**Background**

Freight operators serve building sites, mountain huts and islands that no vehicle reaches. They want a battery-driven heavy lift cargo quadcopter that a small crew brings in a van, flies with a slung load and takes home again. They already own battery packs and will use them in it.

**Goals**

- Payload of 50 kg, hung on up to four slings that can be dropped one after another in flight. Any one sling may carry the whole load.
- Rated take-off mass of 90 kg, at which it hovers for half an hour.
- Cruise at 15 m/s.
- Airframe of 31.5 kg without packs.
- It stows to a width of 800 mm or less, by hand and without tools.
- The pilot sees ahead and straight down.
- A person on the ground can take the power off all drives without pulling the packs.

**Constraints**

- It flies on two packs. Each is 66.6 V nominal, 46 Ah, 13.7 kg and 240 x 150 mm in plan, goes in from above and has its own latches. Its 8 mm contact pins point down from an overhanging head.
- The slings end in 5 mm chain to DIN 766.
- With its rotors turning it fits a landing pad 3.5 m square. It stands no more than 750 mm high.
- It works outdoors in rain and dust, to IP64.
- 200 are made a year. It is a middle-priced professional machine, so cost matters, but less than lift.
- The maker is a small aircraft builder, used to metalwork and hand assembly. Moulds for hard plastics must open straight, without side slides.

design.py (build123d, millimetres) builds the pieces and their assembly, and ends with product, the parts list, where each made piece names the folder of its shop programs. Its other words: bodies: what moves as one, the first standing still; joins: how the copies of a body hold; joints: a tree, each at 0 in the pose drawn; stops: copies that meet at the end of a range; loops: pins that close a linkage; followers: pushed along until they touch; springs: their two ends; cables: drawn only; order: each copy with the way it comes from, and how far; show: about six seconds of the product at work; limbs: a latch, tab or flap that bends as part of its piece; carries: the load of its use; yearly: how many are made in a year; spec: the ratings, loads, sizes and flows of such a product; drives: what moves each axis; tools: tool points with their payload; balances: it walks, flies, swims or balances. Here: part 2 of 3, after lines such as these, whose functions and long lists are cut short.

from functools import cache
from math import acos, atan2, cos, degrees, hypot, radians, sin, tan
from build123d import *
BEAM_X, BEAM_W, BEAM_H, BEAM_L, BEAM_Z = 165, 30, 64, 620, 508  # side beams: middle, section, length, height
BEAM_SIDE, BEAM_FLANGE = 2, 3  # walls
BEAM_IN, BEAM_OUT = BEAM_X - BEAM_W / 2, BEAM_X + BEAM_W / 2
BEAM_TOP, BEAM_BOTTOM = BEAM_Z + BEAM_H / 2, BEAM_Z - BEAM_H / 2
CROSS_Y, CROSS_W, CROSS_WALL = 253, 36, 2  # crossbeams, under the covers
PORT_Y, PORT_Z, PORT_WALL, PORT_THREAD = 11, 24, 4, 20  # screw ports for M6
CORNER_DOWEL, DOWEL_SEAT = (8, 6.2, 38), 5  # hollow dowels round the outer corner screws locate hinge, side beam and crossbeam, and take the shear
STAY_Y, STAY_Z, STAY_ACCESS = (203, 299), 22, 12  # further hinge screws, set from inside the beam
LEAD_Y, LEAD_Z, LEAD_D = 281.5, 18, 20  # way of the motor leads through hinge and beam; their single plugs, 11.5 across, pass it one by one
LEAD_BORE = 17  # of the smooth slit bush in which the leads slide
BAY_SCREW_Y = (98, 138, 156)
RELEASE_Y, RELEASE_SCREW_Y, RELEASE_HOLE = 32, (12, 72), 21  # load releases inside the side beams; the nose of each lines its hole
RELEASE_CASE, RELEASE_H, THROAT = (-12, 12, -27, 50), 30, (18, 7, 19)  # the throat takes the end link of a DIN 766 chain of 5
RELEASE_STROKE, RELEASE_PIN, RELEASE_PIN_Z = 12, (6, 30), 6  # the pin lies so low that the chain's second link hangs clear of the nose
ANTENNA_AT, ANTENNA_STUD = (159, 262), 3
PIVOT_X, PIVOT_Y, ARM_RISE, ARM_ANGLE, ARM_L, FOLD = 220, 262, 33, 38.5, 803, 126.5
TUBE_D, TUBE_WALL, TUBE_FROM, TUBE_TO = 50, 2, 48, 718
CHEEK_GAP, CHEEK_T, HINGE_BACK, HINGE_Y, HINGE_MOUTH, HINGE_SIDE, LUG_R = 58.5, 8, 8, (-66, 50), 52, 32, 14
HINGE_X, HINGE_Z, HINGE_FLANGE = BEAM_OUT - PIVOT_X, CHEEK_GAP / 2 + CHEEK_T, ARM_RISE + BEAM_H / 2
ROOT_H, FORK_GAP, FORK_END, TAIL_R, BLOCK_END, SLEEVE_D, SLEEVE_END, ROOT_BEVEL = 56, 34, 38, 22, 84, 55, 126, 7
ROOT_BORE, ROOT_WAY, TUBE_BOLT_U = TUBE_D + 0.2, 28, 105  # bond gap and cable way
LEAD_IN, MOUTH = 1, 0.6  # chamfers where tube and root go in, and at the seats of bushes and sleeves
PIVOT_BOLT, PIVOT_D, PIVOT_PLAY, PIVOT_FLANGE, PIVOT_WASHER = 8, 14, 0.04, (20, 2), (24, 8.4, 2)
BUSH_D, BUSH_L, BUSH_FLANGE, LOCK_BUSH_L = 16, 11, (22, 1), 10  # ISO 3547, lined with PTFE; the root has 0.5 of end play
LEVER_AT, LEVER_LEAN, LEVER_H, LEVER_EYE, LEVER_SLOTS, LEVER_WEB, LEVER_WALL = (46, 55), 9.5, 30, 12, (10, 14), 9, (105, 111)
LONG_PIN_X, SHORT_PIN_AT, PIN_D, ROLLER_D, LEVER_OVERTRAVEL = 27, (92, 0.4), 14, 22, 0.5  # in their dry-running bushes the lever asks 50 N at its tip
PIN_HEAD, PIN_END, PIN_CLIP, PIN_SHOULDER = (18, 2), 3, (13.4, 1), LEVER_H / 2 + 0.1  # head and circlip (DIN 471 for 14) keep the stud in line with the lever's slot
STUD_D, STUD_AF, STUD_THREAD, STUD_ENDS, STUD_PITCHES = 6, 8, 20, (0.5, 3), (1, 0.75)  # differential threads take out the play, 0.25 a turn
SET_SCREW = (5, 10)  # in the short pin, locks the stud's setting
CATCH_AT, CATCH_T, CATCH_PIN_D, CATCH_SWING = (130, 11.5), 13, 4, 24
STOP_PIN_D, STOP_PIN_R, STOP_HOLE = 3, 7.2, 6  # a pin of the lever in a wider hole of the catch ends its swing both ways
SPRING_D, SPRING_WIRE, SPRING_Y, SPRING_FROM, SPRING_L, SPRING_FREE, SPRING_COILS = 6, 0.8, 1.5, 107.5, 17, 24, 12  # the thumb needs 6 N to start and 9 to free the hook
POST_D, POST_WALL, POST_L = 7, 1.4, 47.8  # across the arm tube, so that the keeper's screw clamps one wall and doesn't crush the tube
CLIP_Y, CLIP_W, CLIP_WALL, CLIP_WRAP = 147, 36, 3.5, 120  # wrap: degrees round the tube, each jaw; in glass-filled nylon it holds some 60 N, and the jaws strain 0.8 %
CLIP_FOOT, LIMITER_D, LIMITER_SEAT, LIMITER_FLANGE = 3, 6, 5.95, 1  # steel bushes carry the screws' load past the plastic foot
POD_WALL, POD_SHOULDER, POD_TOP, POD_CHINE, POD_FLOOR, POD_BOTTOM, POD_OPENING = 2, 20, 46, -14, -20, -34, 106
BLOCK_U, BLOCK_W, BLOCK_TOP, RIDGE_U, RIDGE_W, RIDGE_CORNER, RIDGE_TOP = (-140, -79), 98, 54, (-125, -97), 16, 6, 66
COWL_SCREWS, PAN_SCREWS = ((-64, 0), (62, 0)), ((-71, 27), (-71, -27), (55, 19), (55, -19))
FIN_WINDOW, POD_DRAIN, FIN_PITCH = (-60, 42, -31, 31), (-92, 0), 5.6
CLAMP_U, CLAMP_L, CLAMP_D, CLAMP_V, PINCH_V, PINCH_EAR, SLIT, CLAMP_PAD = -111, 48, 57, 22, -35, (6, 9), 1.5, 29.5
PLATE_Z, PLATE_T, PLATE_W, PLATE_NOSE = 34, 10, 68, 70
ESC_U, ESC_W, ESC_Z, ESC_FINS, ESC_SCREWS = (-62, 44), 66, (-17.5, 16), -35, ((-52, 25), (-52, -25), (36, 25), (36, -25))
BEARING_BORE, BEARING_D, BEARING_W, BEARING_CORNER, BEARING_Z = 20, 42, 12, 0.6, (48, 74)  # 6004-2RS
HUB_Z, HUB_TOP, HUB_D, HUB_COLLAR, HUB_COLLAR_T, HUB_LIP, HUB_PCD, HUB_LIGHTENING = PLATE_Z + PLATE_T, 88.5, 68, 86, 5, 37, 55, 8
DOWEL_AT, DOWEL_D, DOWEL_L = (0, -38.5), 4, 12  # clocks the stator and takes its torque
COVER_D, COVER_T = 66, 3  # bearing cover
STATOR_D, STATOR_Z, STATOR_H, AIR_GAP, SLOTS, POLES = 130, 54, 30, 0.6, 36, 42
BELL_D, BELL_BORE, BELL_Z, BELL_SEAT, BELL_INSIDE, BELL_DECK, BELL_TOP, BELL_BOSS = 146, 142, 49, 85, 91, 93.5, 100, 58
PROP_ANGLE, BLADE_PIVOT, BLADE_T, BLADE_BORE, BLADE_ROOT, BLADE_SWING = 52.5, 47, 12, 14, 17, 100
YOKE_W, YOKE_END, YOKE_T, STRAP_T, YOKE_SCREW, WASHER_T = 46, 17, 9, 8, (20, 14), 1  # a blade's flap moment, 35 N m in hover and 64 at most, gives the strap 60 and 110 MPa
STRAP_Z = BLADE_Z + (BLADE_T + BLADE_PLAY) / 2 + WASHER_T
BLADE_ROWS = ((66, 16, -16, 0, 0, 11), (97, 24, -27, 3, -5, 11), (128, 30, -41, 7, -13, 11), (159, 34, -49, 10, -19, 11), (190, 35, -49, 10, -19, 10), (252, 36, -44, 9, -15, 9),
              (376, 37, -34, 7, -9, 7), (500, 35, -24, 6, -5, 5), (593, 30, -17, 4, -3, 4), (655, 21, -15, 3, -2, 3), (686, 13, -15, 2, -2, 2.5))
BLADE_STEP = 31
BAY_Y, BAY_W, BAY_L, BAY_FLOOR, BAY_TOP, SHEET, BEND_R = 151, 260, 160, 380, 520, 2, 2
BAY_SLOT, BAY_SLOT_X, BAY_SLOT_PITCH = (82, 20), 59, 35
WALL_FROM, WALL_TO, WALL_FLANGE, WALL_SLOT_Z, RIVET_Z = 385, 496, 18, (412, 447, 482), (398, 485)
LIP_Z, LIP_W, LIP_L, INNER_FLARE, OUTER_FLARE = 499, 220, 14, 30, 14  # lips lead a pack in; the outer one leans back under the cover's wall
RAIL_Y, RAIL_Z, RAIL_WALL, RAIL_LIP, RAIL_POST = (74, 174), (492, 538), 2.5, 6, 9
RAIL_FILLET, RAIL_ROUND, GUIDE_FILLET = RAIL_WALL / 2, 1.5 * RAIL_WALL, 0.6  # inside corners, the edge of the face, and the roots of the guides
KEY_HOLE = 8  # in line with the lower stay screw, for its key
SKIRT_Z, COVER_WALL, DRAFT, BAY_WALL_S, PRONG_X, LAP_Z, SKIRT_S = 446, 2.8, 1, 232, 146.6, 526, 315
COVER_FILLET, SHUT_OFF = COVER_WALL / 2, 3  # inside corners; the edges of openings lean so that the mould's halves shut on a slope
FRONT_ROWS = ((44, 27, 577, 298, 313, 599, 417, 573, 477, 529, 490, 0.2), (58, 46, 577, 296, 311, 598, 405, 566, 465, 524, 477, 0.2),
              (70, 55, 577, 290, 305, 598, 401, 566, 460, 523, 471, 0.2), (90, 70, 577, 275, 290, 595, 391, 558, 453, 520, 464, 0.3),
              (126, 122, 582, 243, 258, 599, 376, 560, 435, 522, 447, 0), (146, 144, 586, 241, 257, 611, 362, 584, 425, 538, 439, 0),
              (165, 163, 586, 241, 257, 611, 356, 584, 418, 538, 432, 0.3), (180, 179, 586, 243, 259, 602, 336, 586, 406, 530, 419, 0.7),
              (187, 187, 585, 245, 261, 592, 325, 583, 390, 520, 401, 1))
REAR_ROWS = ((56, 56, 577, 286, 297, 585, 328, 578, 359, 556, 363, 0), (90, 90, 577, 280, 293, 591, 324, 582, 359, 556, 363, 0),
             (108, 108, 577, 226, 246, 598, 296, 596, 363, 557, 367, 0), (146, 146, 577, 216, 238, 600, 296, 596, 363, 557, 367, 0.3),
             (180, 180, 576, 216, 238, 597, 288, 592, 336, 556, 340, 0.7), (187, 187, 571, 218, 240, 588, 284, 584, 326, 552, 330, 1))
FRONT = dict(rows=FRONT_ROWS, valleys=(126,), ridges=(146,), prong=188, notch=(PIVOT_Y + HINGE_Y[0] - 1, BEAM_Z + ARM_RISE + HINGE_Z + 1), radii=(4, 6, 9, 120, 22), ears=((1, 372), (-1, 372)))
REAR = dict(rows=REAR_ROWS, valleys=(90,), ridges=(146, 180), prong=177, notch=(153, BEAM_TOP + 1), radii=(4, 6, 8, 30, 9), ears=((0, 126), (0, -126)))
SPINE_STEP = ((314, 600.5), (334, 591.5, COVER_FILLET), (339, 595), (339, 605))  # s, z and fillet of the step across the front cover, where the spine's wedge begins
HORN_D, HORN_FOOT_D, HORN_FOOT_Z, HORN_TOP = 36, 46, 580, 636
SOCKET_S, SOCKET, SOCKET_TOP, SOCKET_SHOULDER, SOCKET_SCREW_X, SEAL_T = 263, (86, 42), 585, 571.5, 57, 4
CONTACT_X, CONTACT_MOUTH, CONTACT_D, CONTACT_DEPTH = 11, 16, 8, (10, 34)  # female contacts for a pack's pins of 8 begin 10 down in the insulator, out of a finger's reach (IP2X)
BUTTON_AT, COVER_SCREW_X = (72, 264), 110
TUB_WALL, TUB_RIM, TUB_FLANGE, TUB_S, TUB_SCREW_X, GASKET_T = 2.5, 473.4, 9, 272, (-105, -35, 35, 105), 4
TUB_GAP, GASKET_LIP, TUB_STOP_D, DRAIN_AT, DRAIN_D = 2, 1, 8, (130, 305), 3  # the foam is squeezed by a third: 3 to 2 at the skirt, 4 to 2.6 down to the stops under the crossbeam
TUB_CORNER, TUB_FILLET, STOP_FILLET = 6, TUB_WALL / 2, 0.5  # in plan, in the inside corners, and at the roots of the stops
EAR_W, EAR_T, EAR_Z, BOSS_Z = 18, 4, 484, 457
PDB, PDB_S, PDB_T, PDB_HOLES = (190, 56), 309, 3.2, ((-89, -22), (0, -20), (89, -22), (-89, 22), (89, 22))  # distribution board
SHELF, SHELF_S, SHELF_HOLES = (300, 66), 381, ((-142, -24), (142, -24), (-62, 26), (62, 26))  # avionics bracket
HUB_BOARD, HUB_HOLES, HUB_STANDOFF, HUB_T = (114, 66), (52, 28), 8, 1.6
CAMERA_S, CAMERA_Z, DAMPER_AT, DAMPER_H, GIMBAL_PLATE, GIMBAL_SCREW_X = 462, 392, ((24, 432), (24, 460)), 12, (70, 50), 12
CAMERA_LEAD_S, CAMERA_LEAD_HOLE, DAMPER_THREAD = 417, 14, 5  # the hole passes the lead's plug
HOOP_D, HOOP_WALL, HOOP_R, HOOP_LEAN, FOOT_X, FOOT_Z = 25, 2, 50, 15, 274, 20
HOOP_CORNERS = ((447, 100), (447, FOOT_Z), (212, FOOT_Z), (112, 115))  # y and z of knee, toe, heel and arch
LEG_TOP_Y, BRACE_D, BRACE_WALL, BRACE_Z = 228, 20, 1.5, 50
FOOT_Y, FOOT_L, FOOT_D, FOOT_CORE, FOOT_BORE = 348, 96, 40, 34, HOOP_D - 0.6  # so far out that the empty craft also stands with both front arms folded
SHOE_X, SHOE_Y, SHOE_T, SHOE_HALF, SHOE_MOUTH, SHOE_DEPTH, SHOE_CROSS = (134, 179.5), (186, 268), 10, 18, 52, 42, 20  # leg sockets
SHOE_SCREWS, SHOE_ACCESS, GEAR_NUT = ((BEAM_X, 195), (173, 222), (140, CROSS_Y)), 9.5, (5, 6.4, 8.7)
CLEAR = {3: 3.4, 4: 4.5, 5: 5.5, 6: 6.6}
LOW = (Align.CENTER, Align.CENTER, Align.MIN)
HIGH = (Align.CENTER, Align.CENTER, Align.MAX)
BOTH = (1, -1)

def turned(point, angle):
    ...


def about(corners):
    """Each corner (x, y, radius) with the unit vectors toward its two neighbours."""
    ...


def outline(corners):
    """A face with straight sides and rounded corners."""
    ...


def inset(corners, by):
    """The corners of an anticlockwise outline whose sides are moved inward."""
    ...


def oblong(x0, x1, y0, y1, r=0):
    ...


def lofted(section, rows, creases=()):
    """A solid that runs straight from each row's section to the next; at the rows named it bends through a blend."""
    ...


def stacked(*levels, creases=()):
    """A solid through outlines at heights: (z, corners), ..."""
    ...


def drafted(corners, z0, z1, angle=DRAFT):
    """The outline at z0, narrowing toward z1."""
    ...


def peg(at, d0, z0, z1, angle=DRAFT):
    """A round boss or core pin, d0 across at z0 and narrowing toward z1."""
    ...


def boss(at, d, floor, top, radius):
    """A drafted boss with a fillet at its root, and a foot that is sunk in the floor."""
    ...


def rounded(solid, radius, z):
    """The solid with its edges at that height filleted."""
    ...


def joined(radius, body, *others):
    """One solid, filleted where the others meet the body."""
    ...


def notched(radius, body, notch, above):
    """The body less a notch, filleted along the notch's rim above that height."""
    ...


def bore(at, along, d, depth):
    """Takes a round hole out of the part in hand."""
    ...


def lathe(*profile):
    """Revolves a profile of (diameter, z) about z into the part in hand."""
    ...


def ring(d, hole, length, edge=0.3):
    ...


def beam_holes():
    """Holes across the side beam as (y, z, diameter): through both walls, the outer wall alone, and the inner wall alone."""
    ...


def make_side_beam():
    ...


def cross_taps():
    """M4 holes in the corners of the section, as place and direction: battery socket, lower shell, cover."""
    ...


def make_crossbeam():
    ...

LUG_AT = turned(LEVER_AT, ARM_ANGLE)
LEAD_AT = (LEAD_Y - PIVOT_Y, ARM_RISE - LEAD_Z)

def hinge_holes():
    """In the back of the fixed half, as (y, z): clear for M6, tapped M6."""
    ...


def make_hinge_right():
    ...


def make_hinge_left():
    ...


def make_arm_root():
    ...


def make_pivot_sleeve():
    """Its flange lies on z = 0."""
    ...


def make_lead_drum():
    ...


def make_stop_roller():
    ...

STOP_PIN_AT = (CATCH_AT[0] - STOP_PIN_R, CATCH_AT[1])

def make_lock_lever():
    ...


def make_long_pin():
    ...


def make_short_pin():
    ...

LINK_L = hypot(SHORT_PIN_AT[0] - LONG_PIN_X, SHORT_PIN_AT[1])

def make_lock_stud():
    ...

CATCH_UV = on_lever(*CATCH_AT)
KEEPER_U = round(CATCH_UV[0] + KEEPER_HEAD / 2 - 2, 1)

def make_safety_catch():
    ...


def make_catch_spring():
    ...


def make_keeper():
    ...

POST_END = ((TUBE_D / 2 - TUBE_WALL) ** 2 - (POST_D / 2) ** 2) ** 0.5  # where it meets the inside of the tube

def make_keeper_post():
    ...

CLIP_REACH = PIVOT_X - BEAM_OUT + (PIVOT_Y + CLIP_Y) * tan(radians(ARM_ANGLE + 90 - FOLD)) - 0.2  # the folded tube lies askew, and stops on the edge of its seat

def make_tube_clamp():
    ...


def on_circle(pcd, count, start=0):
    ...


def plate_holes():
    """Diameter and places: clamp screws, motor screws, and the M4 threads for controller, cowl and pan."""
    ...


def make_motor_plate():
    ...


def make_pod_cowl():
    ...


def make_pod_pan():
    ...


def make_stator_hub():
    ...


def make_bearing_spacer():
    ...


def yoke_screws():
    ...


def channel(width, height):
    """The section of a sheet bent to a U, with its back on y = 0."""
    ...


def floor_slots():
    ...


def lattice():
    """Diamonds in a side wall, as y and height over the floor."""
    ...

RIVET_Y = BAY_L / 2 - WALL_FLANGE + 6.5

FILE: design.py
def tray_holes():
    """In a side wall, as y, height over the floor and diameter: for clinch nuts, for rivets, and for a key."""
    return ([(y - BAY_Y, BEAM_Z - BAY_FLOOR, 5.4) for y in BAY_SCREW_Y], [(k * RIVET_Y, z - BAY_FLOOR, 4.1) for k in BOTH for z in RIVET_Z],
            [(STAY_Y[0] - BAY_Y, BEAM_Z - STAY_Z - BAY_FLOOR, KEY_HOLE)])


def make_bay_tray():
    with BuildPart() as part:
        extrude(Plane.XZ * channel(BAY_W, BAY_TOP - BAY_FLOOR), BAY_L / 2, both=True)
        with BuildSketch():
            with Locations(*floor_slots()):
                SlotOverall(*BAY_SLOT)
        extrude(amount=SHEET, mode=Mode.SUBTRACT)
        with BuildSketch(Plane.YZ):
            add([outline(diamond) for diamond in lattice()])
            for y, z, d in sum(tray_holes(), []):
                with Locations((y, z)):
                    Circle(d / 2)
        extrude(amount=BAY_W, both=True, mode=Mode.SUBTRACT)
    return part.part


WALL_W = BAY_W - 2 * SHEET


def wall_slots():
    return [(k * BAY_SLOT_X, z - WALL_FROM) for k in BOTH for z in WALL_SLOT_Z]


def lip_section(flare):
    """From the top of the flanges up, as y and z."""
    foot, kink, (out, up), (y, z) = WALL_TO - WALL_FROM, LIP_Z - WALL_FROM, turned((0, LIP_L), flare), turned((SHEET, 0), flare)
    return outline([(0, foot), (SHEET, foot), (SHEET, kink + SHEET * tan(radians(flare / 2)), BEND_R + SHEET), (out + y, kink + up + z), (out, kink + up), (0, kink, BEND_R)])


def end_wall(flare):
    with BuildPart() as part:
        extrude(channel(WALL_W, WALL_FLANGE), WALL_TO - WALL_FROM)
        extrude(Plane.YZ * lip_section(flare), LIP_W / 2, both=True)
        with BuildSketch(Plane.XZ):
            with Locations(*wall_slots()):
                SlotOverall(*BAY_SLOT)
        extrude(amount=-SHEET, mode=Mode.SUBTRACT)
        for z in RIVET_Z:
            bore((-WALL_W / 2, BAY_L / 2 - RIVET_Y, z - WALL_FROM), (1, 0, 0), 4.1, WALL_W)
    return part.part


def make_bay_wall():
    return end_wall(OUTER_FLARE)


def make_inner_bay_wall():
    return end_wall(INNER_FLARE)


RAIL_DEPTH = BEAM_IN - BAY_W / 2


def rail_shapes():
    """Its face lies on z = 0 and its rim on the beam; x runs along the beam and y up. Body with its guides, hollows, posts that reach through the beam, and screw holes."""
    (x0, x1), (y0, y1), lip = RAIL_Y, (z - BEAM_Z for z in RAIL_Z), BAY_TOP + 0.5 - BEAM_Z
    ribs = [x0 + RAIL_WALL - 1, *BAY_SCREW_Y, x1 - RAIL_WALL + 1]
    bosses, hollows = [peg((x, 0), RAIL_POST + 0.6, 1, RAIL_DEPTH + 1, 0.6) for x in BAY_SCREW_Y], []
    for a, b in zip(ribs, ribs[1:]):
        cell = (drafted(oblong(a + 0.8, b - 0.8, y0 + RAIL_WALL, y1 - RAIL_WALL, 2), RAIL_DEPTH, RAIL_WALL, 0.6) - bosses).solid()
        beside_bosses = [edge for edge in cell.edges() if edge.bounding_box().size.Z > RAIL_WALL and 1 < abs(edge.center().Y) < RAIL_POST / 2 + 1]
        hollows.append(rounded(cell.fillet(2, beside_bosses), RAIL_FILLET, RAIL_WALL))
    guides = [stacked((0.5, oblong(x - 1.5, x + 1.5, lip, y1 - RAIL_ROUND - 1)), (-RAIL_LIP, oblong(x - 1.2, x + 1.2, lip + 0.2, lip + 5))) for x in range(x0 + 10, x1, 20)]
    block = (rounded(drafted(oblong(x0, x1, y0, y1, 4.5), RAIL_DEPTH, 0, 0.6), RAIL_ROUND, 0) + guides).solid()
    flanks = [edge for face in block.faces() for wire in face.inner_wires() for edge in wire.edges().sort_by(SortBy.LENGTH)[-2:]]
    tip = RAIL_DEPTH + BEAM_W - BEAM_SIDE
    posts, holes = ([peg((x, 0), d, z0, z1, 0.5) for x in BAY_SCREW_Y] for d, z0, z1 in ((RAIL_POST, RAIL_DEPTH - 1, tip), (5.2, tip + 1, -0.5)))
    return block.fillet(GUIDE_FILLET, flanks), hollows, posts, holes


@cache
def make_rail_right():
    block, hollows, posts, holes = rail_shapes()
    with BuildPart() as part:
        add([block, *posts])
        add(hollows + holes, mode=Mode.SUBTRACT)
    return part.part


def make_rail_left():
    with BuildPart() as part:
        add(mirror(make_rail_right(), Plane.YZ, mode=Mode.PRIVATE))
    return part.part


# ======== covers and lower shells
def row_profile(cover, row, wall):
    """A lengthwise section of a cover, as s and z; it runs on below the hem."""
    ledge, step, *roof, hem = row[2:-1]
    crest, back, brow = zip(roof[::2], roof[1::2])
    low, start, r = SKIRT_Z - 12, cover["prong"], cover["radii"]
    foot = hem + (hem - brow[0]) * (SKIRT_Z - low) / (brow[1] - SKIRT_Z)
    profile = inset([(start - 2.5, low), (foot, low), (*brow, r[4]), (*back, r[3]), (*crest, r[2]), (step, ledge, r[1]), (start + 1, ledge, r[0])], wall)
    return [(s, z, radius and max(radius, 2)) for s, z, radius in profile]


def row_x(row, s, z, wall):
    x = row[0] + (row[1] - row[0]) * (s - 300) / 170 - wall * row[-1]
    return x - (z - SKIRT_Z) * tan(radians(DRAFT)) * row[0] / BEAM_OUT


def cover_section(cover, row, wall):
    """The profile of a row in its place; a row with negative x lies on the left."""
    side = 1 if row[0] > 0 else -1
    row = (side * row[0], *row[1:])
    origin, along, up = (Vector(side * row_x(row, s, z, wall), s, z) for s, z in ((0, 0), (1, 0), (0, 1)))
    along, up = along - origin, up - origin
    plane = Plane(origin, x_dir=along, z_dir=along.cross(up))
    flat = [(*tuple(plane.to_local_coords(origin + along * s + up * z))[:2], r) for s, z, r in row_profile(cover, row, wall)]
    return plane * outline(flat).outer_wire()


def cover_body(cover, wall):
    """A cover's skin, or with a wall the room under it."""
    rows = [*((-x, *rest) for x, *rest in reversed(cover["rows"])), *cover["rows"]]
    creases = [k for k, row in enumerate(rows) if abs(row[0]) in cover["ridges" if wall else "valleys"]]
    body, lean = lofted(lambda row: cover_section(cover, row, wall), rows, creases).clean(), (LAP_Z - 420) * tan(radians(DRAFT))
    bay = drafted(inset(oblong(-PRONG_X, PRONG_X, 100, BAY_WALL_S, 3), lean - wall), 420, 650, -DRAFT)
    if wall:  # fillets along both sides, and round the bay
        sides = [edge for k in (0, -1) for edge in body.faces().sort_by(Axis.X)[k].edges() if edge.center().Z > SKIRT_Z]
        body = notched(COVER_FILLET, body.fillet(COVER_FILLET, sides), bay, above=SKIRT_Z)
    else:
        body -= bay
    if cover is FRONT:  # the step across the spine, filleted behind its lip
        half, lip = FRONT_ROWS[3][0], Vector(0, SPINE_STEP[2][0], SPINE_STEP[2][1] - wall)
        body = (body - Solid.extrude(Plane.YZ.offset(-half) * outline([(s, z - wall, *r) for s, z, *r in SPINE_STEP]), (2 * half, 0, 0))).solid()
        return body.fillet(COVER_FILLET, [body.edges().sort_by(lambda edge: (edge.center() - lip).length)[0]]) if wall else body
    top, foot = HORN_D / 2 - wall, HORN_FOOT_D / 2 - wall  # antenna horns
    horn = Solid.revolve(Plane.XZ * outline([(0, HORN_FOOT_Z - 4 * wall), (foot, HORN_FOOT_Z - 4 * wall), (top, HORN_TOP - wall, 7 - wall), (0, HORN_TOP - wall)]), 360, Axis.Z)
    horns = [horn.moved(Location((k * ANTENNA_AT[0], ANTENNA_AT[1], 0))) for k in BOTH]
    return body + horns if wall else joined(COVER_FILLET, body, *horns)


def cover_openings(cover):
    """What is left open for frame and hinges, each from its top edge down, then the socket's window and the button's hole."""
    reach, (notch_s, notch_z) = BEAM_OUT + 12, cover["notch"]
    cuts = [drafted(oblong(-reach, reach, 150, SKIRT_S - 4), LAP_Z, 420, -SHUT_OFF)]
    for k in BOTH:
        cuts.append(drafted(oblong(*sorted((k * (BEAM_IN - 0.2), k * (reach - 1))), 152, SKIRT_S - 3), BEAM_TOP, LAP_Z - 20, -SHUT_OFF))
        cuts.append(drafted(oblong(*sorted((k * (BEAM_OUT - 1), k * (reach + 1))), notch_s, SKIRT_S), notch_z, 420, -SHUT_OFF))
    x, y = SOCKET[0] / 2 + 0.7, SOCKET[1] / 2 + 0.7
    cuts.append(drafted(oblong(-x, x, SOCKET_S - y, SOCKET_S + y, 9), 570, 580))
    return cuts + [peg(BUTTON_AT, 12.3, 570, 580, 0.6)] * (cover is REAR)


def skirt_line(cover, z, wall):
    """The skirt in plan at a height, anticlockwise, as x and s."""
    half = []
    for row in reversed(cover["rows"]):
        _, (s0, z0, _), (s1, z1, _), *_ = row_profile(cover, row, wall)
        s = s0 + (s1 - s0) * (z - z0) / (z1 - z0)
        half.append((row_x(row, s, z, wall), s))
    return half + [(-x, s) for x, s in reversed(half)]


def ear_places(cover):
    """Where the skirt is screwed to the lower shell: a point on its inside, and the way out."""
    line = skirt_line(cover, EAR_Z, COVER_WALL)
    return [((k * line[0][0], at, EAR_Z), (k, 0, 0)) if k else ((at, line[2][1], EAR_Z), (0, 1, 0)) for k, at in cover["ears"]]


def cover_holes(cover):
    """Drilled for M4, each from the outside: over the crossbeam, and in the skirt."""
    bay = [((k * COVER_SCREW_X, BAY_WALL_S, BEAM_Z + PORT_Z), (0, 1, 0)) for k in BOTH]
    return bay + [(tuple(Vector(at) + Vector(out) * (COVER_WALL + 0.15)), tuple(-Vector(out))) for at, out in ear_places(cover)]


def cover_shell(cover):
    with BuildPart() as part:
        add(cover_body(cover, 0))
        add(cover_body(cover, COVER_WALL), mode=Mode.SUBTRACT)
        split(bisect_by=Plane.XY.offset(SKIRT_Z))
        for opening in cover_openings(cover):
            add(opening, mode=Mode.SUBTRACT)
        for at, along in cover_holes(cover):
            bore(Vector(at) - Vector(along), along, CLEAR[4], COVER_WALL + 2)
    return part.part


def make_front_cover():
    return cover_shell(FRONT)


def make_rear_cover():
    return cover_shell(REAR)


def tub_plan(cover, by, start):
    """The inside of the skirt at the gasket, moved in, and closed toward the bay at start."""
    line = skirt_line(cover, BEAM_BOTTOM, COVER_WALL)
    line = [p for p, (_, back, on, _) in zip(line, about(line)) if abs(back.cross(on).Z) > 0.06]
    side = min(line[0][0], BEAM_OUT + 3)
    return inset([(-side, start - by), (side, start - by), *line], by)


def tub_bosses(cover):
    places = [(x, PDB_S + y) for x, y in PDB_HOLES]
    return places + [(x, SHELF_S + y) for x, y in SHELF_HOLES] * (cover is FRONT)


def tub_rim(cover, by):
    """Flange and gasket: inside the skirt, clear of the hinges, and reaching under the crossbeam."""
    front = [c[:2] for c in tub_plan(cover, by, TUB_S)[2:]]
    x, tongue = BEAM_OUT - 0.5, SHOE_X[0] - 4
    side = [(tongue, CROSS_Y + 2), (tongue + 1, TUB_S - 2), (x, TUB_S - 2), (x, SKIRT_S), (front[0][0], SKIRT_S + 2)]
    return [*side, *front, *((-a, b) for a, b in reversed(side))]


def tub_shapes(cover):
    """Bowl with its flange, stops and ears, room, bosses, and holes."""
    plan, floor = [(x, s, TUB_CORNER) for x, s, _ in tub_plan(cover, TUB_FLANGE, TUB_S + 3)], SKIRT_Z + TUB_WALL
    bowl = joined(TUB_FILLET, rounded(drafted(plan, TUB_RIM - 1, SKIRT_Z, 2), TUB_FILLET + TUB_WALL, SKIRT_Z), drafted(tub_rim(cover, TUB_GAP), TUB_RIM - TUB_WALL, TUB_RIM))
    room = rounded(drafted(inset(plan, TUB_WALL), TUB_RIM + 0.5, floor, 2), TUB_FILLET, floor)
    lugs = [boss((x, CROSS_Y + PORT_Y), TUB_STOP_D, TUB_RIM, BEAM_BOTTOM, STOP_FILLET) for x in TUB_SCREW_X]
    for (x, s, z), (a, b, _) in ear_places(cover):
        x0, x1 = sorted((x - a * EAR_T, x + a * 0.1)) if a else (x - EAR_W / 2, x + EAR_W / 2)
        s0, s1 = (s - EAR_T, s) if b else (s - EAR_W / 2, s + EAR_W / 2)
        lugs.append(drafted(oblong(x0, x1, s0, s1), TUB_RIM - TUB_WALL, z + 7, 1.3))
    bosses = [boss(at, 7, floor, BOSS_Z, TUB_FILLET / 2) for at in tub_bosses(cover)]
    holes = [peg(at, 2.3, BOSS_Z + 0.5, SKIRT_Z + 1.5, 0.5) for at in tub_bosses(cover)] + [peg((x, CROSS_Y + PORT_Y), CLEAR[4], BEAM_BOTTOM + 1, TUB_RIM - 3, 0.5) for x in TUB_SCREW_X]
    ways = [((k * DRAIN_AT[0], DRAIN_AT[1]), DRAIN_D) for k in BOTH]
    if cover is FRONT:  # camera dampers and lead
        ways += [*(((k * x, s), CLEAR[3]) for x, s in DAMPER_AT for k in BOTH), ((0, CAMERA_LEAD_S), CAMERA_LEAD_HOLE)]
    holes += [peg(at, d, SKIRT_Z + 3, SKIRT_Z - 1, 0.5) for at, d in ways]
    return bowl, lugs, room, bosses, holes


def lower_shell(cover):
    bowl, lugs, room, bosses, holes = tub_shapes(cover)
    with BuildPart() as part:
        add([bowl, *lugs])
        add(room, mode=Mode.SUBTRACT)
        add(bosses)
        add(holes, mode=Mode.SUBTRACT)
        for at, out in ear_places(cover):
            bore(Vector(at) + Vector(out), -Vector(out), 5, EAR_T + 2)
    return part.part


def make_front_shell():
    return lower_shell(FRONT)


def make_rear_shell():
    return lower_shell(REAR)


def gasket_face(cover):
    with BuildSketch() as sketch:
        add(outline(tub_rim(cover, -GASKET_LIP)))
        add(outline([(x, s, 3) for x, s, _ in tub_plan(cover, TUB_FLANGE + TUB_WALL, TUB_S + 3 + TUB_WALL)]), mode=Mode.SUBTRACT)
        with Locations(*[(x, CROSS_Y + PORT_Y) for x in TUB_SCREW_X]):
            Circle(TUB_STOP_D / 2 + 0.5, mode=Mode.SUBTRACT)
        for (x, s, _), (a, b, _) in ear_places(cover):
            with Locations((x, s)):
                Rectangle(*(2 * EAR_T + 0.4, EAR_W + 1)[::1 if a else -1], mode=Mode.SUBTRACT)
    return sketch.sketch.face()


def flat_piece(face, thickness):
    with BuildPart() as part:
        extrude(face, thickness, dir=(0, 0, 1))
    return part.part


def make_front_gasket():
    return flat_piece(gasket_face(FRONT), GASKET_T)


def make_rear_gasket():
    return flat_piece(gasket_face(REAR), GASKET_T)


def pierced(size, holes, radius=4):
    """An oblong face with round holes, each (x, y, diameter)."""
    with BuildSketch() as sketch:
        RectangleRounded(*size, radius)
        for x, y, d in holes:
            with Locations((x, y)):
                Circle(d / 2, mode=Mode.SUBTRACT)
    return sketch.sketch.face()


def hub_holes():
    return [(a * HUB_HOLES[0], b * HUB_HOLES[1]) for a in BOTH for b in BOTH]


def shelf_face():
    return pierced(SHELF, [(*at, CLEAR[3]) for at in SHELF_HOLES] + [(*at, 4.2) for at in hub_holes()] + [(x, 0, 42) for x in (-25, 25)])


def make_avionics_bracket():
    return flat_piece(shelf_face(), SHEET)


GIMBAL_S = CAMERA_S - 13


def gimbal_face():
    return pierced(GIMBAL_PLATE, [(k * x, s - GIMBAL_S, CLEAR[3]) for x, s in DAMPER_AT for k in BOTH] + [(k * GIMBAL_SCREW_X, CAMERA_S - GIMBAL_S, CLEAR[3]) for k in BOTH], 8)


def make_gimbal_plate():
    return flat_piece(gimbal_face(), SHEET)


def make_distribution_board():
    return flat_piece(pierced(PDB, [(*at, 3.2) for at in PDB_HOLES], 3), PDB_T)


def make_hub_board():
    return flat_piece(pierced(HUB_BOARD, [(*at, 3.2) for at in hub_holes()], 3), HUB_T)


# ======== landing gear
def on_hoop(y, z):
    """A point of the hoop at +x."""
    return Vector(FOOT_X - (z - FOOT_Z) * tan(radians(HOOP_LEAN)), y, z)


LEG_WAY = (on_hoop(*HOOP_CORNERS[0]) - on_hoop(LEG_TOP_Y, BEAM_BOTTOM)).normalized()
LEG_SIDE = Vector(0, LEG_WAY.Y, LEG_WAY.Z).normalized()
LEG_ACROSS = Vector(0, -LEG_SIDE.Z, LEG_SIDE.Y)
LEG_MOUTH = on_hoop(LEG_TOP_Y, BEAM_BOTTOM) + LEG_WAY * (SHOE_MOUTH / LEG_WAY.dot(LEG_SIDE))
LEG_END, LEG_PIN = LEG_MOUTH - LEG_WAY * SHOE_DEPTH, LEG_MOUTH - LEG_WAY * SHOE_CROSS
RAMP = on_hoop(*HOOP_CORNERS[3]) - on_hoop(*HOOP_CORNERS[2])
BRACE_END = on_hoop(*HOOP_CORNERS[2]) + RAMP * ((BRACE_Z - FOOT_Z) / RAMP.Z)


def fore(v):
    return Vector(v.X, -v.Y, v.Z)


def hoop_points():
    half = [LEG_END, *(on_hoop(*corner) for corner in HOOP_CORNERS)]
    return half + [fore(p) for p in reversed(half)]


def make_landing_hoop():
    with BuildPart() as part:
        with BuildLine() as path:
            FilletPolyline(*hoop_points(), radius=HOOP_R)
        with BuildSketch(Plane(LEG_END, z_dir=LEG_WAY)):
            Circle(HOOP_D / 2)
            Circle(HOOP_D / 2 - HOOP_WALL, mode=Mode.SUBTRACT)
        sweep(path=path.wire())
        for end in (lambda v: v, fore):
            bore(end(LEG_PIN - LEG_ACROSS * HOOP_D), end(LEG_ACROSS), 5.1, 2 * HOOP_D)
            revolve(Plane(end(LEG_END), x_dir=end(LEG_ACROSS), z_dir=end(LEG_ACROSS).cross(end(LEG_WAY))) * outline([(HOOP_D / 2 - 2 * MOUTH, -MOUTH), (HOOP_D / 2 + MOUTH, -MOUTH), (HOOP_D / 2 + MOUTH, 2 * MOUTH)]),
                    Axis(end(LEG_END), end(LEG_WAY)), mode=Mode.SUBTRACT)
    return part.part


BRACE_HALF = round(BRACE_END.X - 5)


def make_cross_tube():
    with BuildPart() as part:
        with BuildSketch(Plane.YZ):
            Circle(BRACE_D / 2)
            Circle(BRACE_D / 2 - BRACE_WALL, mode=Mode.SUBTRACT)
        extrude(amount=BRACE_HALF, both=True)
        for k in BOTH:  # coped to the hoops
            way = Vector(k * RAMP.X, RAMP.Y, RAMP.Z).normalized()
            bore(Vector(k * BRACE_END.X, 0, 0) - way * 30, way, HOOP_D, 60)
    return part.part


def shoe_profile():
    """Seen along x, as y and z."""
    outer, inner = (LEG_MOUTH + LEG_ACROSS * (k * SHOE_HALF) for k in BOTH)
    under = BEAM_BOTTOM - SHOE_T
    neck = inner + LEG_SIDE * ((under - inner.Z) / LEG_SIDE.Z)
    return [(SHOE_Y[0], BEAM_BOTTOM), (SHOE_Y[0], under, 3), (neck.Y, under, 8.5), (inner.Y, inner.Z, 1), (outer.Y, outer.Z, 1), (SHOE_Y[1], BEAM_BOTTOM)]


@cache
def make_leg_socket_right():
    with BuildPart() as part:
        extrude(Plane.YZ.offset(SHOE_X[0]) * outline(shoe_profile()), SHOE_X[1] - SHOE_X[0])
        bore(LEG_END, LEG_WAY, HOOP_D + 0.2, SHOE_DEPTH + 10)
        bore(LEG_PIN, -LEG_ACROSS, 5.1, SHOE_HALF + 1)
        bore(LEG_PIN, LEG_ACROSS, 5, 45)
        for at in SHOE_SCREWS:
            bore((*at, BEAM_BOTTOM), (0, 0, -1), CLEAR[5], SHOE_T)
            bore((*at, BEAM_BOTTOM - SHOE_T), (0, 0, -1), SHOE_ACCESS, SHOE_MOUTH)
    return part.part


def make_leg_socket_left():
    with BuildPart() as part:
        add(mirror(make_leg_socket_right(), Plane.YZ, mode=Mode.PRIVATE))
    return part.part


def foot_profile():
    """The outside of a foot sleeve, as diameter and z: three treads."""
    half = [(FOOT_D, 8, 2), (FOOT_CORE, 11, 1.5), (FOOT_CORE, 17, 1.5), (FOOT_D, 20, 2), (FOOT_D, FOOT_L / 2 - 3, 2), (FOOT_CORE, FOOT_L / 2, 0)]
    return [*((d, -z, r) for d, z, r in reversed(half)), *half]


def make_foot_sleeve():
    with BuildPart() as part:
        lathe((FOOT_BORE, -FOOT_L / 2), *foot_profile(), (FOOT_BORE, FOOT_L / 2))
    return part.part


# ======== bought units
def make_arm_tube():
    with BuildPart() as part:
        with BuildSketch(Plane.YZ.offset(TUBE_FROM)):
            Circle(TUBE_D / 2)
            Circle(TUBE_D / 2 - TUBE_WALL, mode=Mode.SUBTRACT)
        extrude(amount=TUBE_TO - TUBE_FROM)
        bore((TUBE_BOLT_U, 0, -TUBE_D), (0, 0, 1), 5.1, 2 * TUBE_D)
        bore((ARM_L + CLAMP_U, 0, -TUBE_D), (0, 0, 1), 4.1, 2 * TUBE_D)
        bore((KEEPER_U, 0, 0), (0, 1, 0), 4.1, TUBE_D)
        bore((KEEPER_U, 0, 0), (0, -1, 0), POST_D + 0.1, TUBE_D)
    return part.part


def aerofoil(radius, lead, trail, lead_z, trail_z, thickness):
    front, back = Vector(radius - BLADE_PIVOT, lead, lead_z), Vector(radius - BLADE_PIVOT, trail, trail_z)
    camber = 0.03 * (lead - trail) * min((radius - BLADE_ROWS[0][0]) / 100, 1)
    shape = ((0.04, 0.48), (0.14, 0.85), (0.33, 1), (0.6, 0.8), (0.85, 0.38))
    sides = [[front + (back - front) * f + Vector(0, 0, camber * 4 * f * (1 - f) + k * t * thickness / 2) for f, t in shape] for k in BOTH]
    top, under = back + Vector(0, 0, 0.4), back - Vector(0, 0, 0.4)
    return Wire([Edge.make_spline([top, *reversed(sides[0]), front, *sides[1], under], parameters=list(range(13))), Edge.make_line(under, top)])


def blade_row(radius):
    a, b = next(pair for pair in zip(BLADE_ROWS, BLADE_ROWS[1:]) if radius <= pair[1][0])
    return [p + (q - p) * (radius - a[0]) / (b[0] - a[0]) for p, q in zip(a, b)]


@cache
def make_blade_ccw():
    with BuildPart() as part:
        extrude(outline([(-BLADE_ROOT, -BLADE_ROOT, BLADE_ROOT - 0.5), (24, -BLADE_ROOT - 1), (24, BLADE_ROOT + 1), (-BLADE_ROOT, BLADE_ROOT, BLADE_ROOT - 0.5)]), BLADE_T / 2, both=True)
        add(Solid.make_loft([aerofoil(*blade_row(r)) for r in range(BLADE_ROWS[0][0], BLADE_ROWS[-1][0] + 1, BLADE_STEP)], ruled=True))
        Hole(BLADE_BORE / 2)
    return part.part


def make_blade_cw():
    with BuildPart() as part:
        add(mirror(make_blade_ccw(), Plane.XZ, mode=Mode.PRIVATE))
    return part.part


def make_stator():
    with BuildPart() as part:
        with BuildSketch(Plane.XY.offset(STATOR_Z)):
            Circle(STATOR_D / 2)
            Circle(HUB_D / 2, mode=Mode.SUBTRACT)
            with Locations(DOWEL_AT):
                Circle(DOWEL_D / 2 + 0.05, mode=Mode.SUBTRACT)
            with PolarLocations(STATOR_D / 2, SLOTS):
                Rectangle(5, 2.4, mode=Mode.SUBTRACT)
        extrude(amount=STATOR_H)
        lathe((88, STATOR_Z - 5, 3), (124, STATOR_Z - 5, 3), (124, STATOR_Z + STATOR_H + 5, 3), (88, STATOR_Z + STATOR_H + 5, 3))  # windings
    return part.part


def make_magnet_ring():
    inner = STATOR_D / 2 + AIR_GAP
    with BuildPart() as part:
        with BuildSketch(Plane.XY.offset(BELL_SEAT)):
            Circle(BELL_BORE / 2 - 0.05)
            Circle(inner, mode=Mode.SUBTRACT)
            with PolarLocations(inner, POLES):
                Rectangle(5.6, 1.6, mode=Mode.SUBTRACT)
        extrude(amount=-STATOR_H - 2)
    return part.part


def make_motor_controller():
    with BuildPart() as part:
        extrude(Plane.XY.offset(ESC_Z[0]) * outline(oblong(*ESC_U, -ESC_W / 2, ESC_W / 2, 8)), ESC_Z[1] - ESC_Z[0])
        for k in range(-5, 6):  # the outer fins end short of the screws
            u0, u1 = (ESC_U[0] + 4, ESC_U[1] - 4) if abs(k) < 4 else (ESC_SCREWS[0][0] + 6, ESC_SCREWS[2][0] - 6)
            extrude(Plane.XY.offset(ESC_Z[0]) * outline(oblong(u0, u1, k * FIN_PITCH - 0.75, k * FIN_PITCH + 0.75)), ESC_FINS - ESC_Z[0])
        with Locations(*[(*at, ESC_Z[1]) for at in ESC_SCREWS]):
            Cylinder(4.5, PLATE_Z - ESC_Z[1], align=LOW)
            Hole(CLEAR[4] / 2)
    return part.part


def circlip(groove, thick):
    with BuildPart() as part:
        with BuildSketch():
            Circle(groove / 2 + 2.5 * thick)
            Circle(groove / 2, mode=Mode.SUBTRACT)
            Rectangle(groove, 3, align=(Align.MIN, Align.CENTER), mode=Mode.SUBTRACT)
        extrude(amount=thick)
    return part.part

def flanged(d, hole, length, flange, thick):
    """A bush whose flange lies on z = 0."""
    with BuildPart() as part:
        lathe((hole, -length), (d - 0.8, -length), (d, 0.6 - length), (d, 0), (flange, 0), (flange, thick), (hole, thick))
    return part.part


def grommet(d, hole, grip):
    """Its flange lies on z = 0, and its lip catches under the wall."""
    with BuildPart() as part:
        lathe((hole, -grip - 2), (d - 1, -grip - 2), (d + 1.6, -grip), (d, -grip), (d, 0), (d + 3, 0), (d + 3, 1.5), (hole, 1.5))
    return part.part


def make_battery_socket():
    x, y = SOCKET[0] / 2, SOCKET[1] / 2
    with BuildPart() as part:
        extrude(outline(oblong(-x, x, -y, y, 8)), SOCKET_TOP - BEAM_TOP)
        fillet(part.edges().group_by(Axis.Z)[-1], 2)
        extrude(outline(oblong(-x - 5, x + 5, -y - 5, y + 5, 10)), SOCKET_SHOULDER - BEAM_TOP)
        extrude(outline(oblong(-SOCKET_SCREW_X - 7, SOCKET_SCREW_X + 7, -7, 8, 5)), 5)
        with Locations(*[(k * SOCKET_SCREW_X, CROSS_Y + PORT_Y - SOCKET_S) for k in BOTH]):
            Hole(CLEAR[4] / 2)
        for k in BOTH:
            top, down = (k * CONTACT_X, 0, SOCKET_TOP - BEAM_TOP), (0, 0, -1)
            bore(top, down, CONTACT_MOUTH, 2)
            bore(top, down, CONTACT_D + 0.6, CONTACT_DEPTH[0])
            bore(top, down, CONTACT_D, CONTACT_DEPTH[1])
        with BuildSketch(Plane.XY.offset(SOCKET_TOP - BEAM_TOP)):  # data contacts
            with GridLocations(56, 10, 2, 2):
                Circle(1.5)
        extrude(amount=-14, mode=Mode.SUBTRACT)
    return part.part


def socket_seal_face():
    x, y = SOCKET[0] / 2, SOCKET[1] / 2
    return outline(oblong(-x - 5, x + 5, -y - 5, y + 5, 10)) - outline(oblong(-x, x, -y, y, 8))


def make_socket_seal():
    return flat_piece(socket_seal_face(), SEAL_T)


def make_release_case():
    with BuildPart() as part:
        extrude(outline(oblong(*RELEASE_CASE, 2)), RELEASE_H)
        Cylinder(RELEASE_HOLE / 2 - 0.1, BEAM_FLANGE, align=HIGH)
        with BuildSketch(Plane.XY.offset(THROAT[2])):
            SlotOverall(*THROAT[:2])
        extrude(amount=-THROAT[2] - BEAM_FLANGE, mode=Mode.SUBTRACT)
        fillet(part.faces().sort_by(Axis.Z)[0].inner_wires()[0].edges(), 1)
        bore((0, -9, RELEASE_PIN_Z), (0, 1, 0), RELEASE_PIN[0] + 0.05, RELEASE_PIN[1] + RELEASE_STROKE + 2)
        for y in RELEASE_SCREW_Y:
            bore((0, y - RELEASE_Y, 0), (0, 0, 1), 4, 6)
    return part.part


def rod(d, length):
    with BuildPart() as part:
        Cylinder(d / 2, length, align=LOW)
        chamfer(part.edges().filter_by(GeomType.CIRCLE), d / 10)
    return part.part


def box_unit(length, width, height, fins=0):
    with BuildPart() as part:
        extrude(outline(oblong(-length / 2, length / 2, -width / 2, width / 2, 3)), height)
        if fins:
            with Locations((0, 0, height)):
                with GridLocations(length / fins, 0, fins - 1, 1):
                    Box(length / fins - 2, width, 5, align=HIGH, mode=Mode.SUBTRACT)
    return part.part


def make_antenna():
    with BuildPart() as part:
        lathe((0, -BEAM_FLANGE), (ANTENNA_STUD, -BEAM_FLANGE), (ANTENNA_STUD, 0), (10, 0), (10, 40), (26, 40), (26, 88, 5), (0, 88))
    return part.part


def make_stop_button():
    with BuildPart() as part:
        lathe((0, -20), (12, -20), (12, 0), (16, 0), (16, 2.5), (10, 2.5), (10, 5, 1), (0, 5))
    return part.part


YOKE_TOP = SKIRT_Z - DAMPER_H - SHEET - CAMERA_Z


def make_camera_yoke():
    with BuildPart() as part:
        with BuildSketch(Plane.YZ):
            add(outline([(-17, -17, 14), (17, -17, 14), (15, YOKE_TOP), (-9, YOKE_TOP)]))
        extrude(amount=36, both=True)
        with Locations((0, 0, YOKE_TOP - 6)):
            Box(52, 60, 80, align=HIGH, mode=Mode.SUBTRACT)
        bore((-32, 0, 0), (1, 0, 0), 10.06, 64)
        for k in BOTH:
            bore((k * GIMBAL_SCREW_X, 0, YOKE_TOP), (0, 0, -1), 3, 5)
            bore((k * DAMPER_AT[1][0], DAMPER_AT[1][1] - CAMERA_S, YOKE_TOP), (0, 0, -1), 8, 4)
    return part.part


def make_camera_head():
    with BuildPart() as part:
        extrude(Plane.YZ * outline(oblong(-26, 32, -26, 22, 14)), 25, both=True)
        with Locations(Plane.YZ):
            Cylinder(5, 63)
        with Locations(Plane((0, 32, -2), z_dir=(0, 1, 0))):
            Cylinder(13, 8)
        bore((0, 36, -2), (0, -1, 0), 20, 1.5)
    return part.part


def make_damper():
    with BuildPart() as part:
        lathe((0, 0), (10, 0), (10, 2), (8, DAMPER_H / 2), (10, DAMPER_H - 2), (10, DAMPER_H), (0, DAMPER_H))
        bore((0, 0, 0), (0, 0, 1), 3, DAMPER_THREAD)
        bore((0, 0, DAMPER_H), (0, 0, -1), 3, DAMPER_THREAD)
    return part.part


# ======== standard parts
HEX_KEY = {3: 2, 4: 2.5, 5: 3, 6: 4, 8: 5}
BUTTON_HEAD = {3: (5.7, 1.65), 4: (7.6, 2.2), 5: (9.5, 2.75), 6: (10.5, 3.3), 8: (14, 4.4)}
CAP_HEAD = {3: 5.5, 4: 7, 5: 8.5, 6: 10}
NUT = {5: (8, 4.7, 6.2), 8: (13, 6.8, 9.2)}


@cache
def make_screw(standard, d, length):
    with BuildPart() as part:
        shank = [(0, -length), (0.8 * d, -length), (d, 0.1 * d - length)]
        if standard == "ISO7380":
            wide, top = BUTTON_HEAD[d]
            lathe(*shank, (d, 0), (wide, 0), (wide, 0.15 * top), (0.8 * wide, 0.65 * top), (0.5 * wide, top), (0, top))
        else:
            top = d
            lathe(*shank, (d, 0), (CAP_HEAD[d], 0), (CAP_HEAD[d], 0.9 * d), (0.9 * CAP_HEAD[d], d), (0, d))
        with BuildSketch(Plane.XY.offset(top)):
            RegularPolygon(HEX_KEY[d] / 2, 6, major_radius=False)
        extrude(amount=-0.4 * d, mode=Mode.SUBTRACT)
    return part.part


def make_set_screw():
    d, length = SET_SCREW
    with BuildPart() as part:
        lathe((0, -length), (d - 1.2, -length), (d, 0.6 - length), (d, 0), (0, 0))
        with BuildSketch():
            RegularPolygon(d / 4, 6, major_radius=False)
        extrude(amount=-0.6 * d, mode=Mode.SUBTRACT)
    return part.part


def make_tapping_screw():
    with BuildPart() as part:
        lathe((0, -9.5), (0.6, -9.5), (2.9, -7.2), (2.9, 0), (5.5, 0), (5.5, 1.4), (3.8, 2.4), (0, 2.4))
    return part.part


def make_locknut(d):
    flats, body, height = NUT[d]
    with BuildPart() as part:
        with BuildSketch():
            RegularPolygon(flats / 2, 6, major_radius=False)
        extrude(amount=body)
        Cone(0.47 * flats, 0.4 * flats, height, align=LOW)
        Hole(d / 2)
    return part.part


def clinch_nut(d, shank, body):
    with BuildPart() as part:
        lathe((d, -0.9), (shank, -0.9), (shank, 0), (body, 0), (body, 2), (d, 2))
    return part.part


def make_insert():
    with BuildPart() as part:
        lathe((4, -EAR_T), (5, -EAR_T), (5, 0), (4, 0))
    return part.part


def make_rivet():
    grip = 2 * SHEET
    with BuildPart() as part:
        lathe((0, -grip - 2.4), (4, -grip - 1.8), (7, -grip), (4, -grip), (4, 0), (7, 0), (4, 1.8), (0, 2.4))
    return part.part


# ======== places
def at(x=0, y=0, z=0, up=(0, 0, 1)):
    """A place whose z points along up."""
    return Plane((x, y, z), z_dir=up).location if tuple(up) != (0, 0, 1) else Pos(x, y, z)


DOWN, OUT, IN = (0, 0, -1), (1, 0, 0), (-1, 0, 0)
CORNERS = ((1, 1), (-1, 1), (-1, -1), (1, -1))  # arms 1 and 2 are the rear ones
HANDS = (1, -1, -1, 1)  # the side of a hinge that its flange is on
HALVES = (Location(), Rot(Z=180))  # rear and front
HINGES = [Pos(x * PIVOT_X, y * PIVOT_Y, BEAM_Z - y * ARM_RISE) * turn for (x, y), turn in zip(CORNERS, (Location(), Rot(Y=180), Rot(Z=180), Rot(X=180)))]
ARMS = [hinge * Rot(Z=ARM_ANGLE) for hinge in HINGES]
LEVERS = [arm * Pos(*LEVER_AT) * Rot(Z=-LEVER_LEAN) for arm in ARMS]
LINKS = [lever * Pos(LONG_PIN_X, 0) * Rot(Z=degrees(atan2(SHORT_PIN_AT[1], SHORT_PIN_AT[0] - LONG_PIN_X))) for lever in LEVERS]
PODS = [Pos(hinge.position) * Rot(Z=degrees(atan2(y * sin(radians(ARM_ANGLE)), x * cos(radians(ARM_ANGLE))))) * Pos(ARM_L, 0) for hinge, (x, y) in zip(HINGES, CORNERS)]
PROPS = [Pos(pod.position) * Rot(Z=-x * y * PROP_ANGLE) for pod, (x, y) in zip(PODS, CORNERS)]
BLADES = [prop * Rot(Z=turn) * Pos(BLADE_PIVOT, 0) for prop in PROPS for turn in (0, 180)]
SIDES = [half * Pos(BEAM_X, 0, BEAM_Z) for half in HALVES]
CROSSES = [half * Pos(0, CROSS_Y, BEAM_Z) for half in HALVES]
BAYS = [half * Pos(0, BAY_Y, BAY_FLOOR) for half in HALVES]
RAILS = [[half * Plane((k * BAY_W / 2, 0, BEAM_Z), x_dir=(0, k, 0), z_dir=(k, 0, 0)).location for half in HALVES] for k in BOTH]
CLIPS = [Plane((x * (BEAM_OUT + CLIP_REACH), y * CLIP_Y, BEAM_Z + y * ARM_RISE), x_dir=(x, 0, 0), z_dir=(0, -x * y, 0)).location for x, y in CORNERS]
RELEASES = [side * turn * Pos(0, RELEASE_Y, BEAM_FLANGE - BEAM_H / 2) for side in SIDES for turn in HALVES]
NOSE = HALVES[1]
SHELF_AT, CAMERA_AT = NOSE * Pos(0, SHELF_S, BOSS_Z), NOSE * Pos(0, CAMERA_S, CAMERA_Z)
DAMPERS = [NOSE * Pos(k * x, s, SKIRT_Z - DAMPER_H) for x, s in DAMPER_AT for k in BOTH]
HINGED = list(zip(HINGES, HANDS))
COVERS = list(zip(HALVES, (REAR, FRONT)))
LEGS = [half * at(*end(LEG_PIN - LEG_ACROSS * SHOE_HALF), up=-end(LEG_ACROSS)) for half in HALVES for end in (lambda v: v, fore)]
FC_X, POWER_X, RECEIVER_AT = 100, -103, (100, 0, 26)  # on the avionics bracket
SUPPLY, SUPPLY_Z = (56, 36, 16), 515  # the flight supply, on the rear crossbeam
LEDGE_Z = REAR_ROWS[0][2]
PIVOTS, LUGS = ([hinge * at(*p, hand * HINGE_Z, (0, 0, hand)) for hinge, hand in HINGED] for p in ((0, 0), LUG_AT))  # on the cheek that the sleeve's flange lies on
SLEEVES = [place for pair in zip(PIVOTS, LUGS) for place in pair]
FAR_CHEEK = at(z=-2 * HINGE_Z, up=DOWN)
LOCK_BUSHES = [lever * at(*p, k * (high / 2 - sunk), (0, 0, -k)) for lever in LEVERS
               for p, high, sunk in (((LONG_PIN_X, 0), ROOT_H, MOUTH), ((0, 0), LEVER_H, 0), (SHORT_PIN_AT, LEVER_H, 0)) for k in BOTH]

CLIP_SCREW_AT = [at(x * (BEAM_OUT + CLIP_FOOT), y * s, BEAM_Z, (x, 0, 0)) for x, y in CORNERS for s in BAY_SCREW_Y[1:]]

# name: standard, thread, length and the places of its copies. All are A2-70. Those that pass through a cover or a lower shell have a dry nylon locking patch, which leaves the plastic sound;
# each other one that has no locknut goes in with medium-strength thread locker.
# Those that pass through a carbon tube are set wet in polysulphide sealant
SCREWS = {
    "Corner screw": ("ISO7380", 6, 55, [h * at(HINGE_X + HINGE_BACK, y, hand * z, OUT) for h, hand in HINGED for y, z in hinge_holes()[0]]),
    "Stay screw": ("ISO7380", 6, 10, [h * at(HINGE_X - BEAM_SIDE, y, hand * z, IN) for h, hand in HINGED for y, z in hinge_holes()[1]]),
    "Pivot bolt": ("ISO7380", PIVOT_BOLT, 90, [place * at(z=PIVOT_FLANGE[1]) for place in PIVOTS]),
    "Lever bolt": ("ISO7380", PIVOT_BOLT, 90, [place * at(z=PIVOT_FLANGE[1]) for place in LUGS]),
    "Tube bolt": ("ISO4762", 5, 65, [arm * at(TUBE_BOLT_U, 0, hand * SLEEVE_D / 2, (0, 0, hand)) for arm, hand in zip(ARMS, HANDS)]),
    "Keeper screw": ("ISO4762", 4, 55, [arm * at(KEEPER_U, POST_END - POST_L, 0, (0, -1, 0)) for arm in ARMS]),
    "Plate screw": ("ISO4762", 6, 20, [pod * at(*p, HUB_Z) for pod in PODS for p in plate_holes()[CLEAR[6]]]),
    "Pinch screw": ("ISO4762", 5, 16, [pod * at(u, PINCH_V, -PINCH_EAR[0] - SLIT / 2, DOWN) for pod in PODS for u in RIDGE_U]),
    "Lock screw": ("ISO7380", 4, 8, [pod * at(CLAMP_U, 0, -CLAMP_PAD, DOWN) for pod in PODS]),
    "Cowl screw": ("ISO7380", 4, 10, [pod * at(*p, POD_TOP) for pod in PODS for p in COWL_SCREWS]),
    "Pan screw": ("ISO4762", 4, 12, [pod * at(*p, PLATE_Z - 3, DOWN) for pod in PODS for p in PAN_SCREWS]),
    "Motor screw": ("ISO4762", 5, 25, [pod * at(*p, PLATE_Z - COVER_T, DOWN) for pod in PODS for p in on_circle(HUB_PCD, 6)]),
    "Controller screw": ("ISO4762", 4, 60, [pod * at(*p, ESC_Z[0], DOWN) for pod in PODS for p in ESC_SCREWS]),
    "Yoke screw": ("ISO4762", 5, 16, [prop * at(*p, BELL_TOP + YOKE_T) for prop in PROPS for p in yoke_screws()]),
    "Blade bolt": ("ISO7380", 8, 35, [blade * at(z=STRAP_Z + STRAP_T) for blade in BLADES]),
    "Bay screw": ("ISO4762", 4, 55, [at(x * BEAM_OUT, y * BAY_SCREW_Y[0], BEAM_Z, (x, 0, 0)) for x, y in CORNERS]),
    "Clip screw": ("ISO4762", 4, 60, [place * at(z=LIMITER_FLANGE) for place in CLIP_SCREW_AT]),
    "Release screw": ("ISO7380", 4, 8, [r * at(0, y - RELEASE_Y, -BEAM_FLANGE, DOWN) for r in RELEASES for y in RELEASE_SCREW_Y]),
    "Gear screw": ("ISO4762", 5, 16, [at(a * x, b * y, BEAM_BOTTOM - SHOE_T, DOWN) for a, b in CORNERS for x, y in SHOE_SCREWS]),
    "Leg screw": ("ISO4762", 5, 40, LEGS),
    "Socket screw": ("ISO7380", 4, 16, [c * at(*p[:2], p[2] + 5) for c in CROSSES for p, _ in cross_taps()[:2]]),
    "Shell screw": ("ISO7380", 4, 16, [half * at(x, CROSS_Y + PORT_Y, TUB_RIM - TUB_WALL, DOWN) for half in HALVES for x in TUB_SCREW_X]),
    "Cover screw": ("ISO7380", 4, 16, [half * at(*p, -Vector(way)) for half, cover in COVERS for p, way in cover_holes(cover)[:2]]),
    "Skirt screw": ("ISO7380", 4, 8, [half * at(*p, -Vector(way)) for half, cover in COVERS for p, way in cover_holes(cover)[2:]]),
    "Hub screw": ("ISO7380", 3, 6, [SHELF_AT * at(*p, HUB_STANDOFF + HUB_T) for p in hub_holes()]),
    "Damper screw": ("ISO7380", 3, 6, [d * at(z=DAMPER_H + TUB_WALL) for d in DAMPERS] + [d * at(z=-SHEET, up=DOWN) for d in DAMPERS]),
    "Camera screw": ("ISO7380", 3, 6, [CAMERA_AT * at(k * GIMBAL_SCREW_X, 0, YOKE_TOP + SHEET) for k in BOTH]),
}


def screws(name):
    *size, places = SCREWS[name]
    return copies(make_screw(*size), places)


def copies(piece, places, then=Location()):
    return [place * then * piece for place in places]


if __name__ == "__main__":
    assembly = Compound(children=[
        *copies(make_side_beam(), SIDES),  # Side beam
        *copies(make_crossbeam(), CROSSES),  # Crossbeam
        *copies(make_hinge_right(), HINGES[::3]),  # Hinge right
        *copies(make_hinge_left(), HINGES[1:3]),  # Hinge left
        *copies(ring(CORNER_DOWEL[0] + 0.02, *CORNER_DOWEL[1:]), [side * at(-CORNER_DOWEL[2] / 2, y, z, OUT) for side in SIDES for y, z, d in beam_holes()[0] if d == CORNER_DOWEL[0]]),  # Corner dowel
        *screws("Corner screw"),  # Corner screw
        *screws("Stay screw"),  # Stay screw
        *copies(grommet(LEAD_D, LEAD_BORE, HINGE_BACK + BEAM_SIDE), [h * at(HINGE_X + HINGE_BACK, LEAD_AT[0], hand * LEAD_AT[1], OUT) for h, hand in HINGED]),  # Grommet
        *copies(make_pivot_sleeve(), SLEEVES),  # Pivot sleeve
        *copies(ring(*PIVOT_WASHER, 0.1), SLEEVES, FAR_CHEEK),  # Pivot washer
        *copies(make_lead_drum(), HINGES),  # Lead drum
        *screws("Pivot bolt"),  # Pivot bolt
        *copies(make_locknut(PIVOT_BOLT), PIVOTS, FAR_CHEEK * Pos(Z=PIVOT_WASHER[2])),  # Pivot nut
        *copies(make_stop_roller(), [lever * at(z=k * (LEVER_H / 2 + 0.1), up=(0, 0, k)) for lever in LEVERS for k in BOTH]),  # Stop roller
        *screws("Lever bolt"),  # Lever bolt
        *copies(make_locknut(PIVOT_BOLT), LUGS, FAR_CHEEK * Pos(Z=PIVOT_WASHER[2])),  # Lever nut
        *copies(make_arm_root(), ARMS),  # Arm root
        *copies(flanged(BUSH_D + 0.04, PIVOT_D, BUSH_L, *BUSH_FLANGE), [arm * at(z=k * ROOT_H / 2, up=(0, 0, k)) for arm in ARMS for k in BOTH]),  # Pivot bush
        *copies(ring(BUSH_D + 0.04, PIVOT_D, LOCK_BUSH_L, 0.2), LOCK_BUSHES),  # Lock bush
        *copies(grommet(ROOT_WAY, 18, TUBE_FROM - FORK_END), ARMS, at(FORK_END, 0, 0, IN)),  # Root grommet
        *copies(make_arm_tube(), ARMS),  # Arm tube
        *screws("Tube bolt"),  # Tube bolt
        *copies(make_locknut(5), [arm * at(TUBE_BOLT_U, 0, -hand * SLEEVE_D / 2, (0, 0, -hand)) for arm, hand in zip(ARMS, HANDS)]),  # Tube nut
        *copies(make_keeper(), ARMS, at(KEEPER_U, TUBE_D / 2, 0, (0, 1, 0))),  # Keeper
        *copies(make_keeper_post(), ARMS, at(KEEPER_U, POST_END, 0, (0, -1, 0))),  # Keeper post
        *screws("Keeper screw"),  # Keeper screw
        *copies(make_lock_lever(), LEVERS),  # Lock lever
        *copies(make_long_pin(), LINKS),  # Long pin
        *copies(make_short_pin(), LINKS, Pos(LINK_L, 0)),  # Short pin
        *copies(circlip(*PIN_CLIP), LINKS, Pos(LINK_L, 0, PIN_SHOULDER)),  # Pin circlip
        *copies(make_lock_stud(), LINKS, Plane((-STUD_ENDS[0], 0, 0), x_dir=(0, 0, 1), z_dir=OUT).location),  # Lock stud
        *copies(make_set_screw(), LINKS, Pos(LINK_L, 0, STUD_D / 2 + SET_SCREW[1])),  # Set screw
        *copies(make_safety_catch(), ARMS, Pos(*CATCH_UV)),  # Safety catch
        *copies(rod(CATCH_PIN_D, LEVER_H), LEVERS, Pos(*CATCH_AT, -LEVER_H / 2)),  # Catch pin
        *copies(rod(STOP_PIN_D, LEVER_H), LEVERS, Pos(*STOP_PIN_AT, -LEVER_H / 2)),  # Stop pin
        *copies(make_catch_spring(), LEVERS, at(SPRING_FROM, SPRING_Y, 0, OUT)),  # Catch spring
        *copies(make_tube_clamp(), PODS, Pos(CLAMP_U, 0)),  # Tube clamp
        *screws("Pinch screw"),  # Pinch screw
        *screws("Lock screw"),  # Lock screw
        *copies(make_motor_plate(), PODS, Pos(Z=PLATE_Z)),  # Motor plate
        *screws("Plate screw"),  # Plate screw
        *copies(make_pod_cowl(), PODS),  # Pod cowl
        *screws("Cowl screw"),  # Cowl screw
        *copies(make_pod_pan(), PODS),  # Pod pan
        *screws("Pan screw"),  # Pan screw
        *copies(make_motor_controller(), PODS),  # Motor controller
        *screws("Controller screw"),  # Controller screw
        *copies(make_stator_hub(), PODS),  # Stator hub
        *copies(rod(DOWEL_D, DOWEL_L), PODS, Pos(*DOWEL_AT, STATOR_Z - HUB_COLLAR_T)),  # Stator dowel
        *copies(make_stator(), PODS),  # Stator
        *copies(ring(BEARING_D, 27.4, BEARING_W), [pod * Pos(Z=z) for pod in PODS for z in BEARING_Z]),  # Bearing outer ring
        *copies(ring(27, BEARING_BORE, BEARING_W, BEARING_CORNER), [pod * Pos(Z=z) for pod in PODS for z in BEARING_Z]),  # Bearing inner ring
        *copies(make_bearing_spacer(), PODS, Pos(Z=BEARING_Z[0] + BEARING_W)),  # Bearing spacer
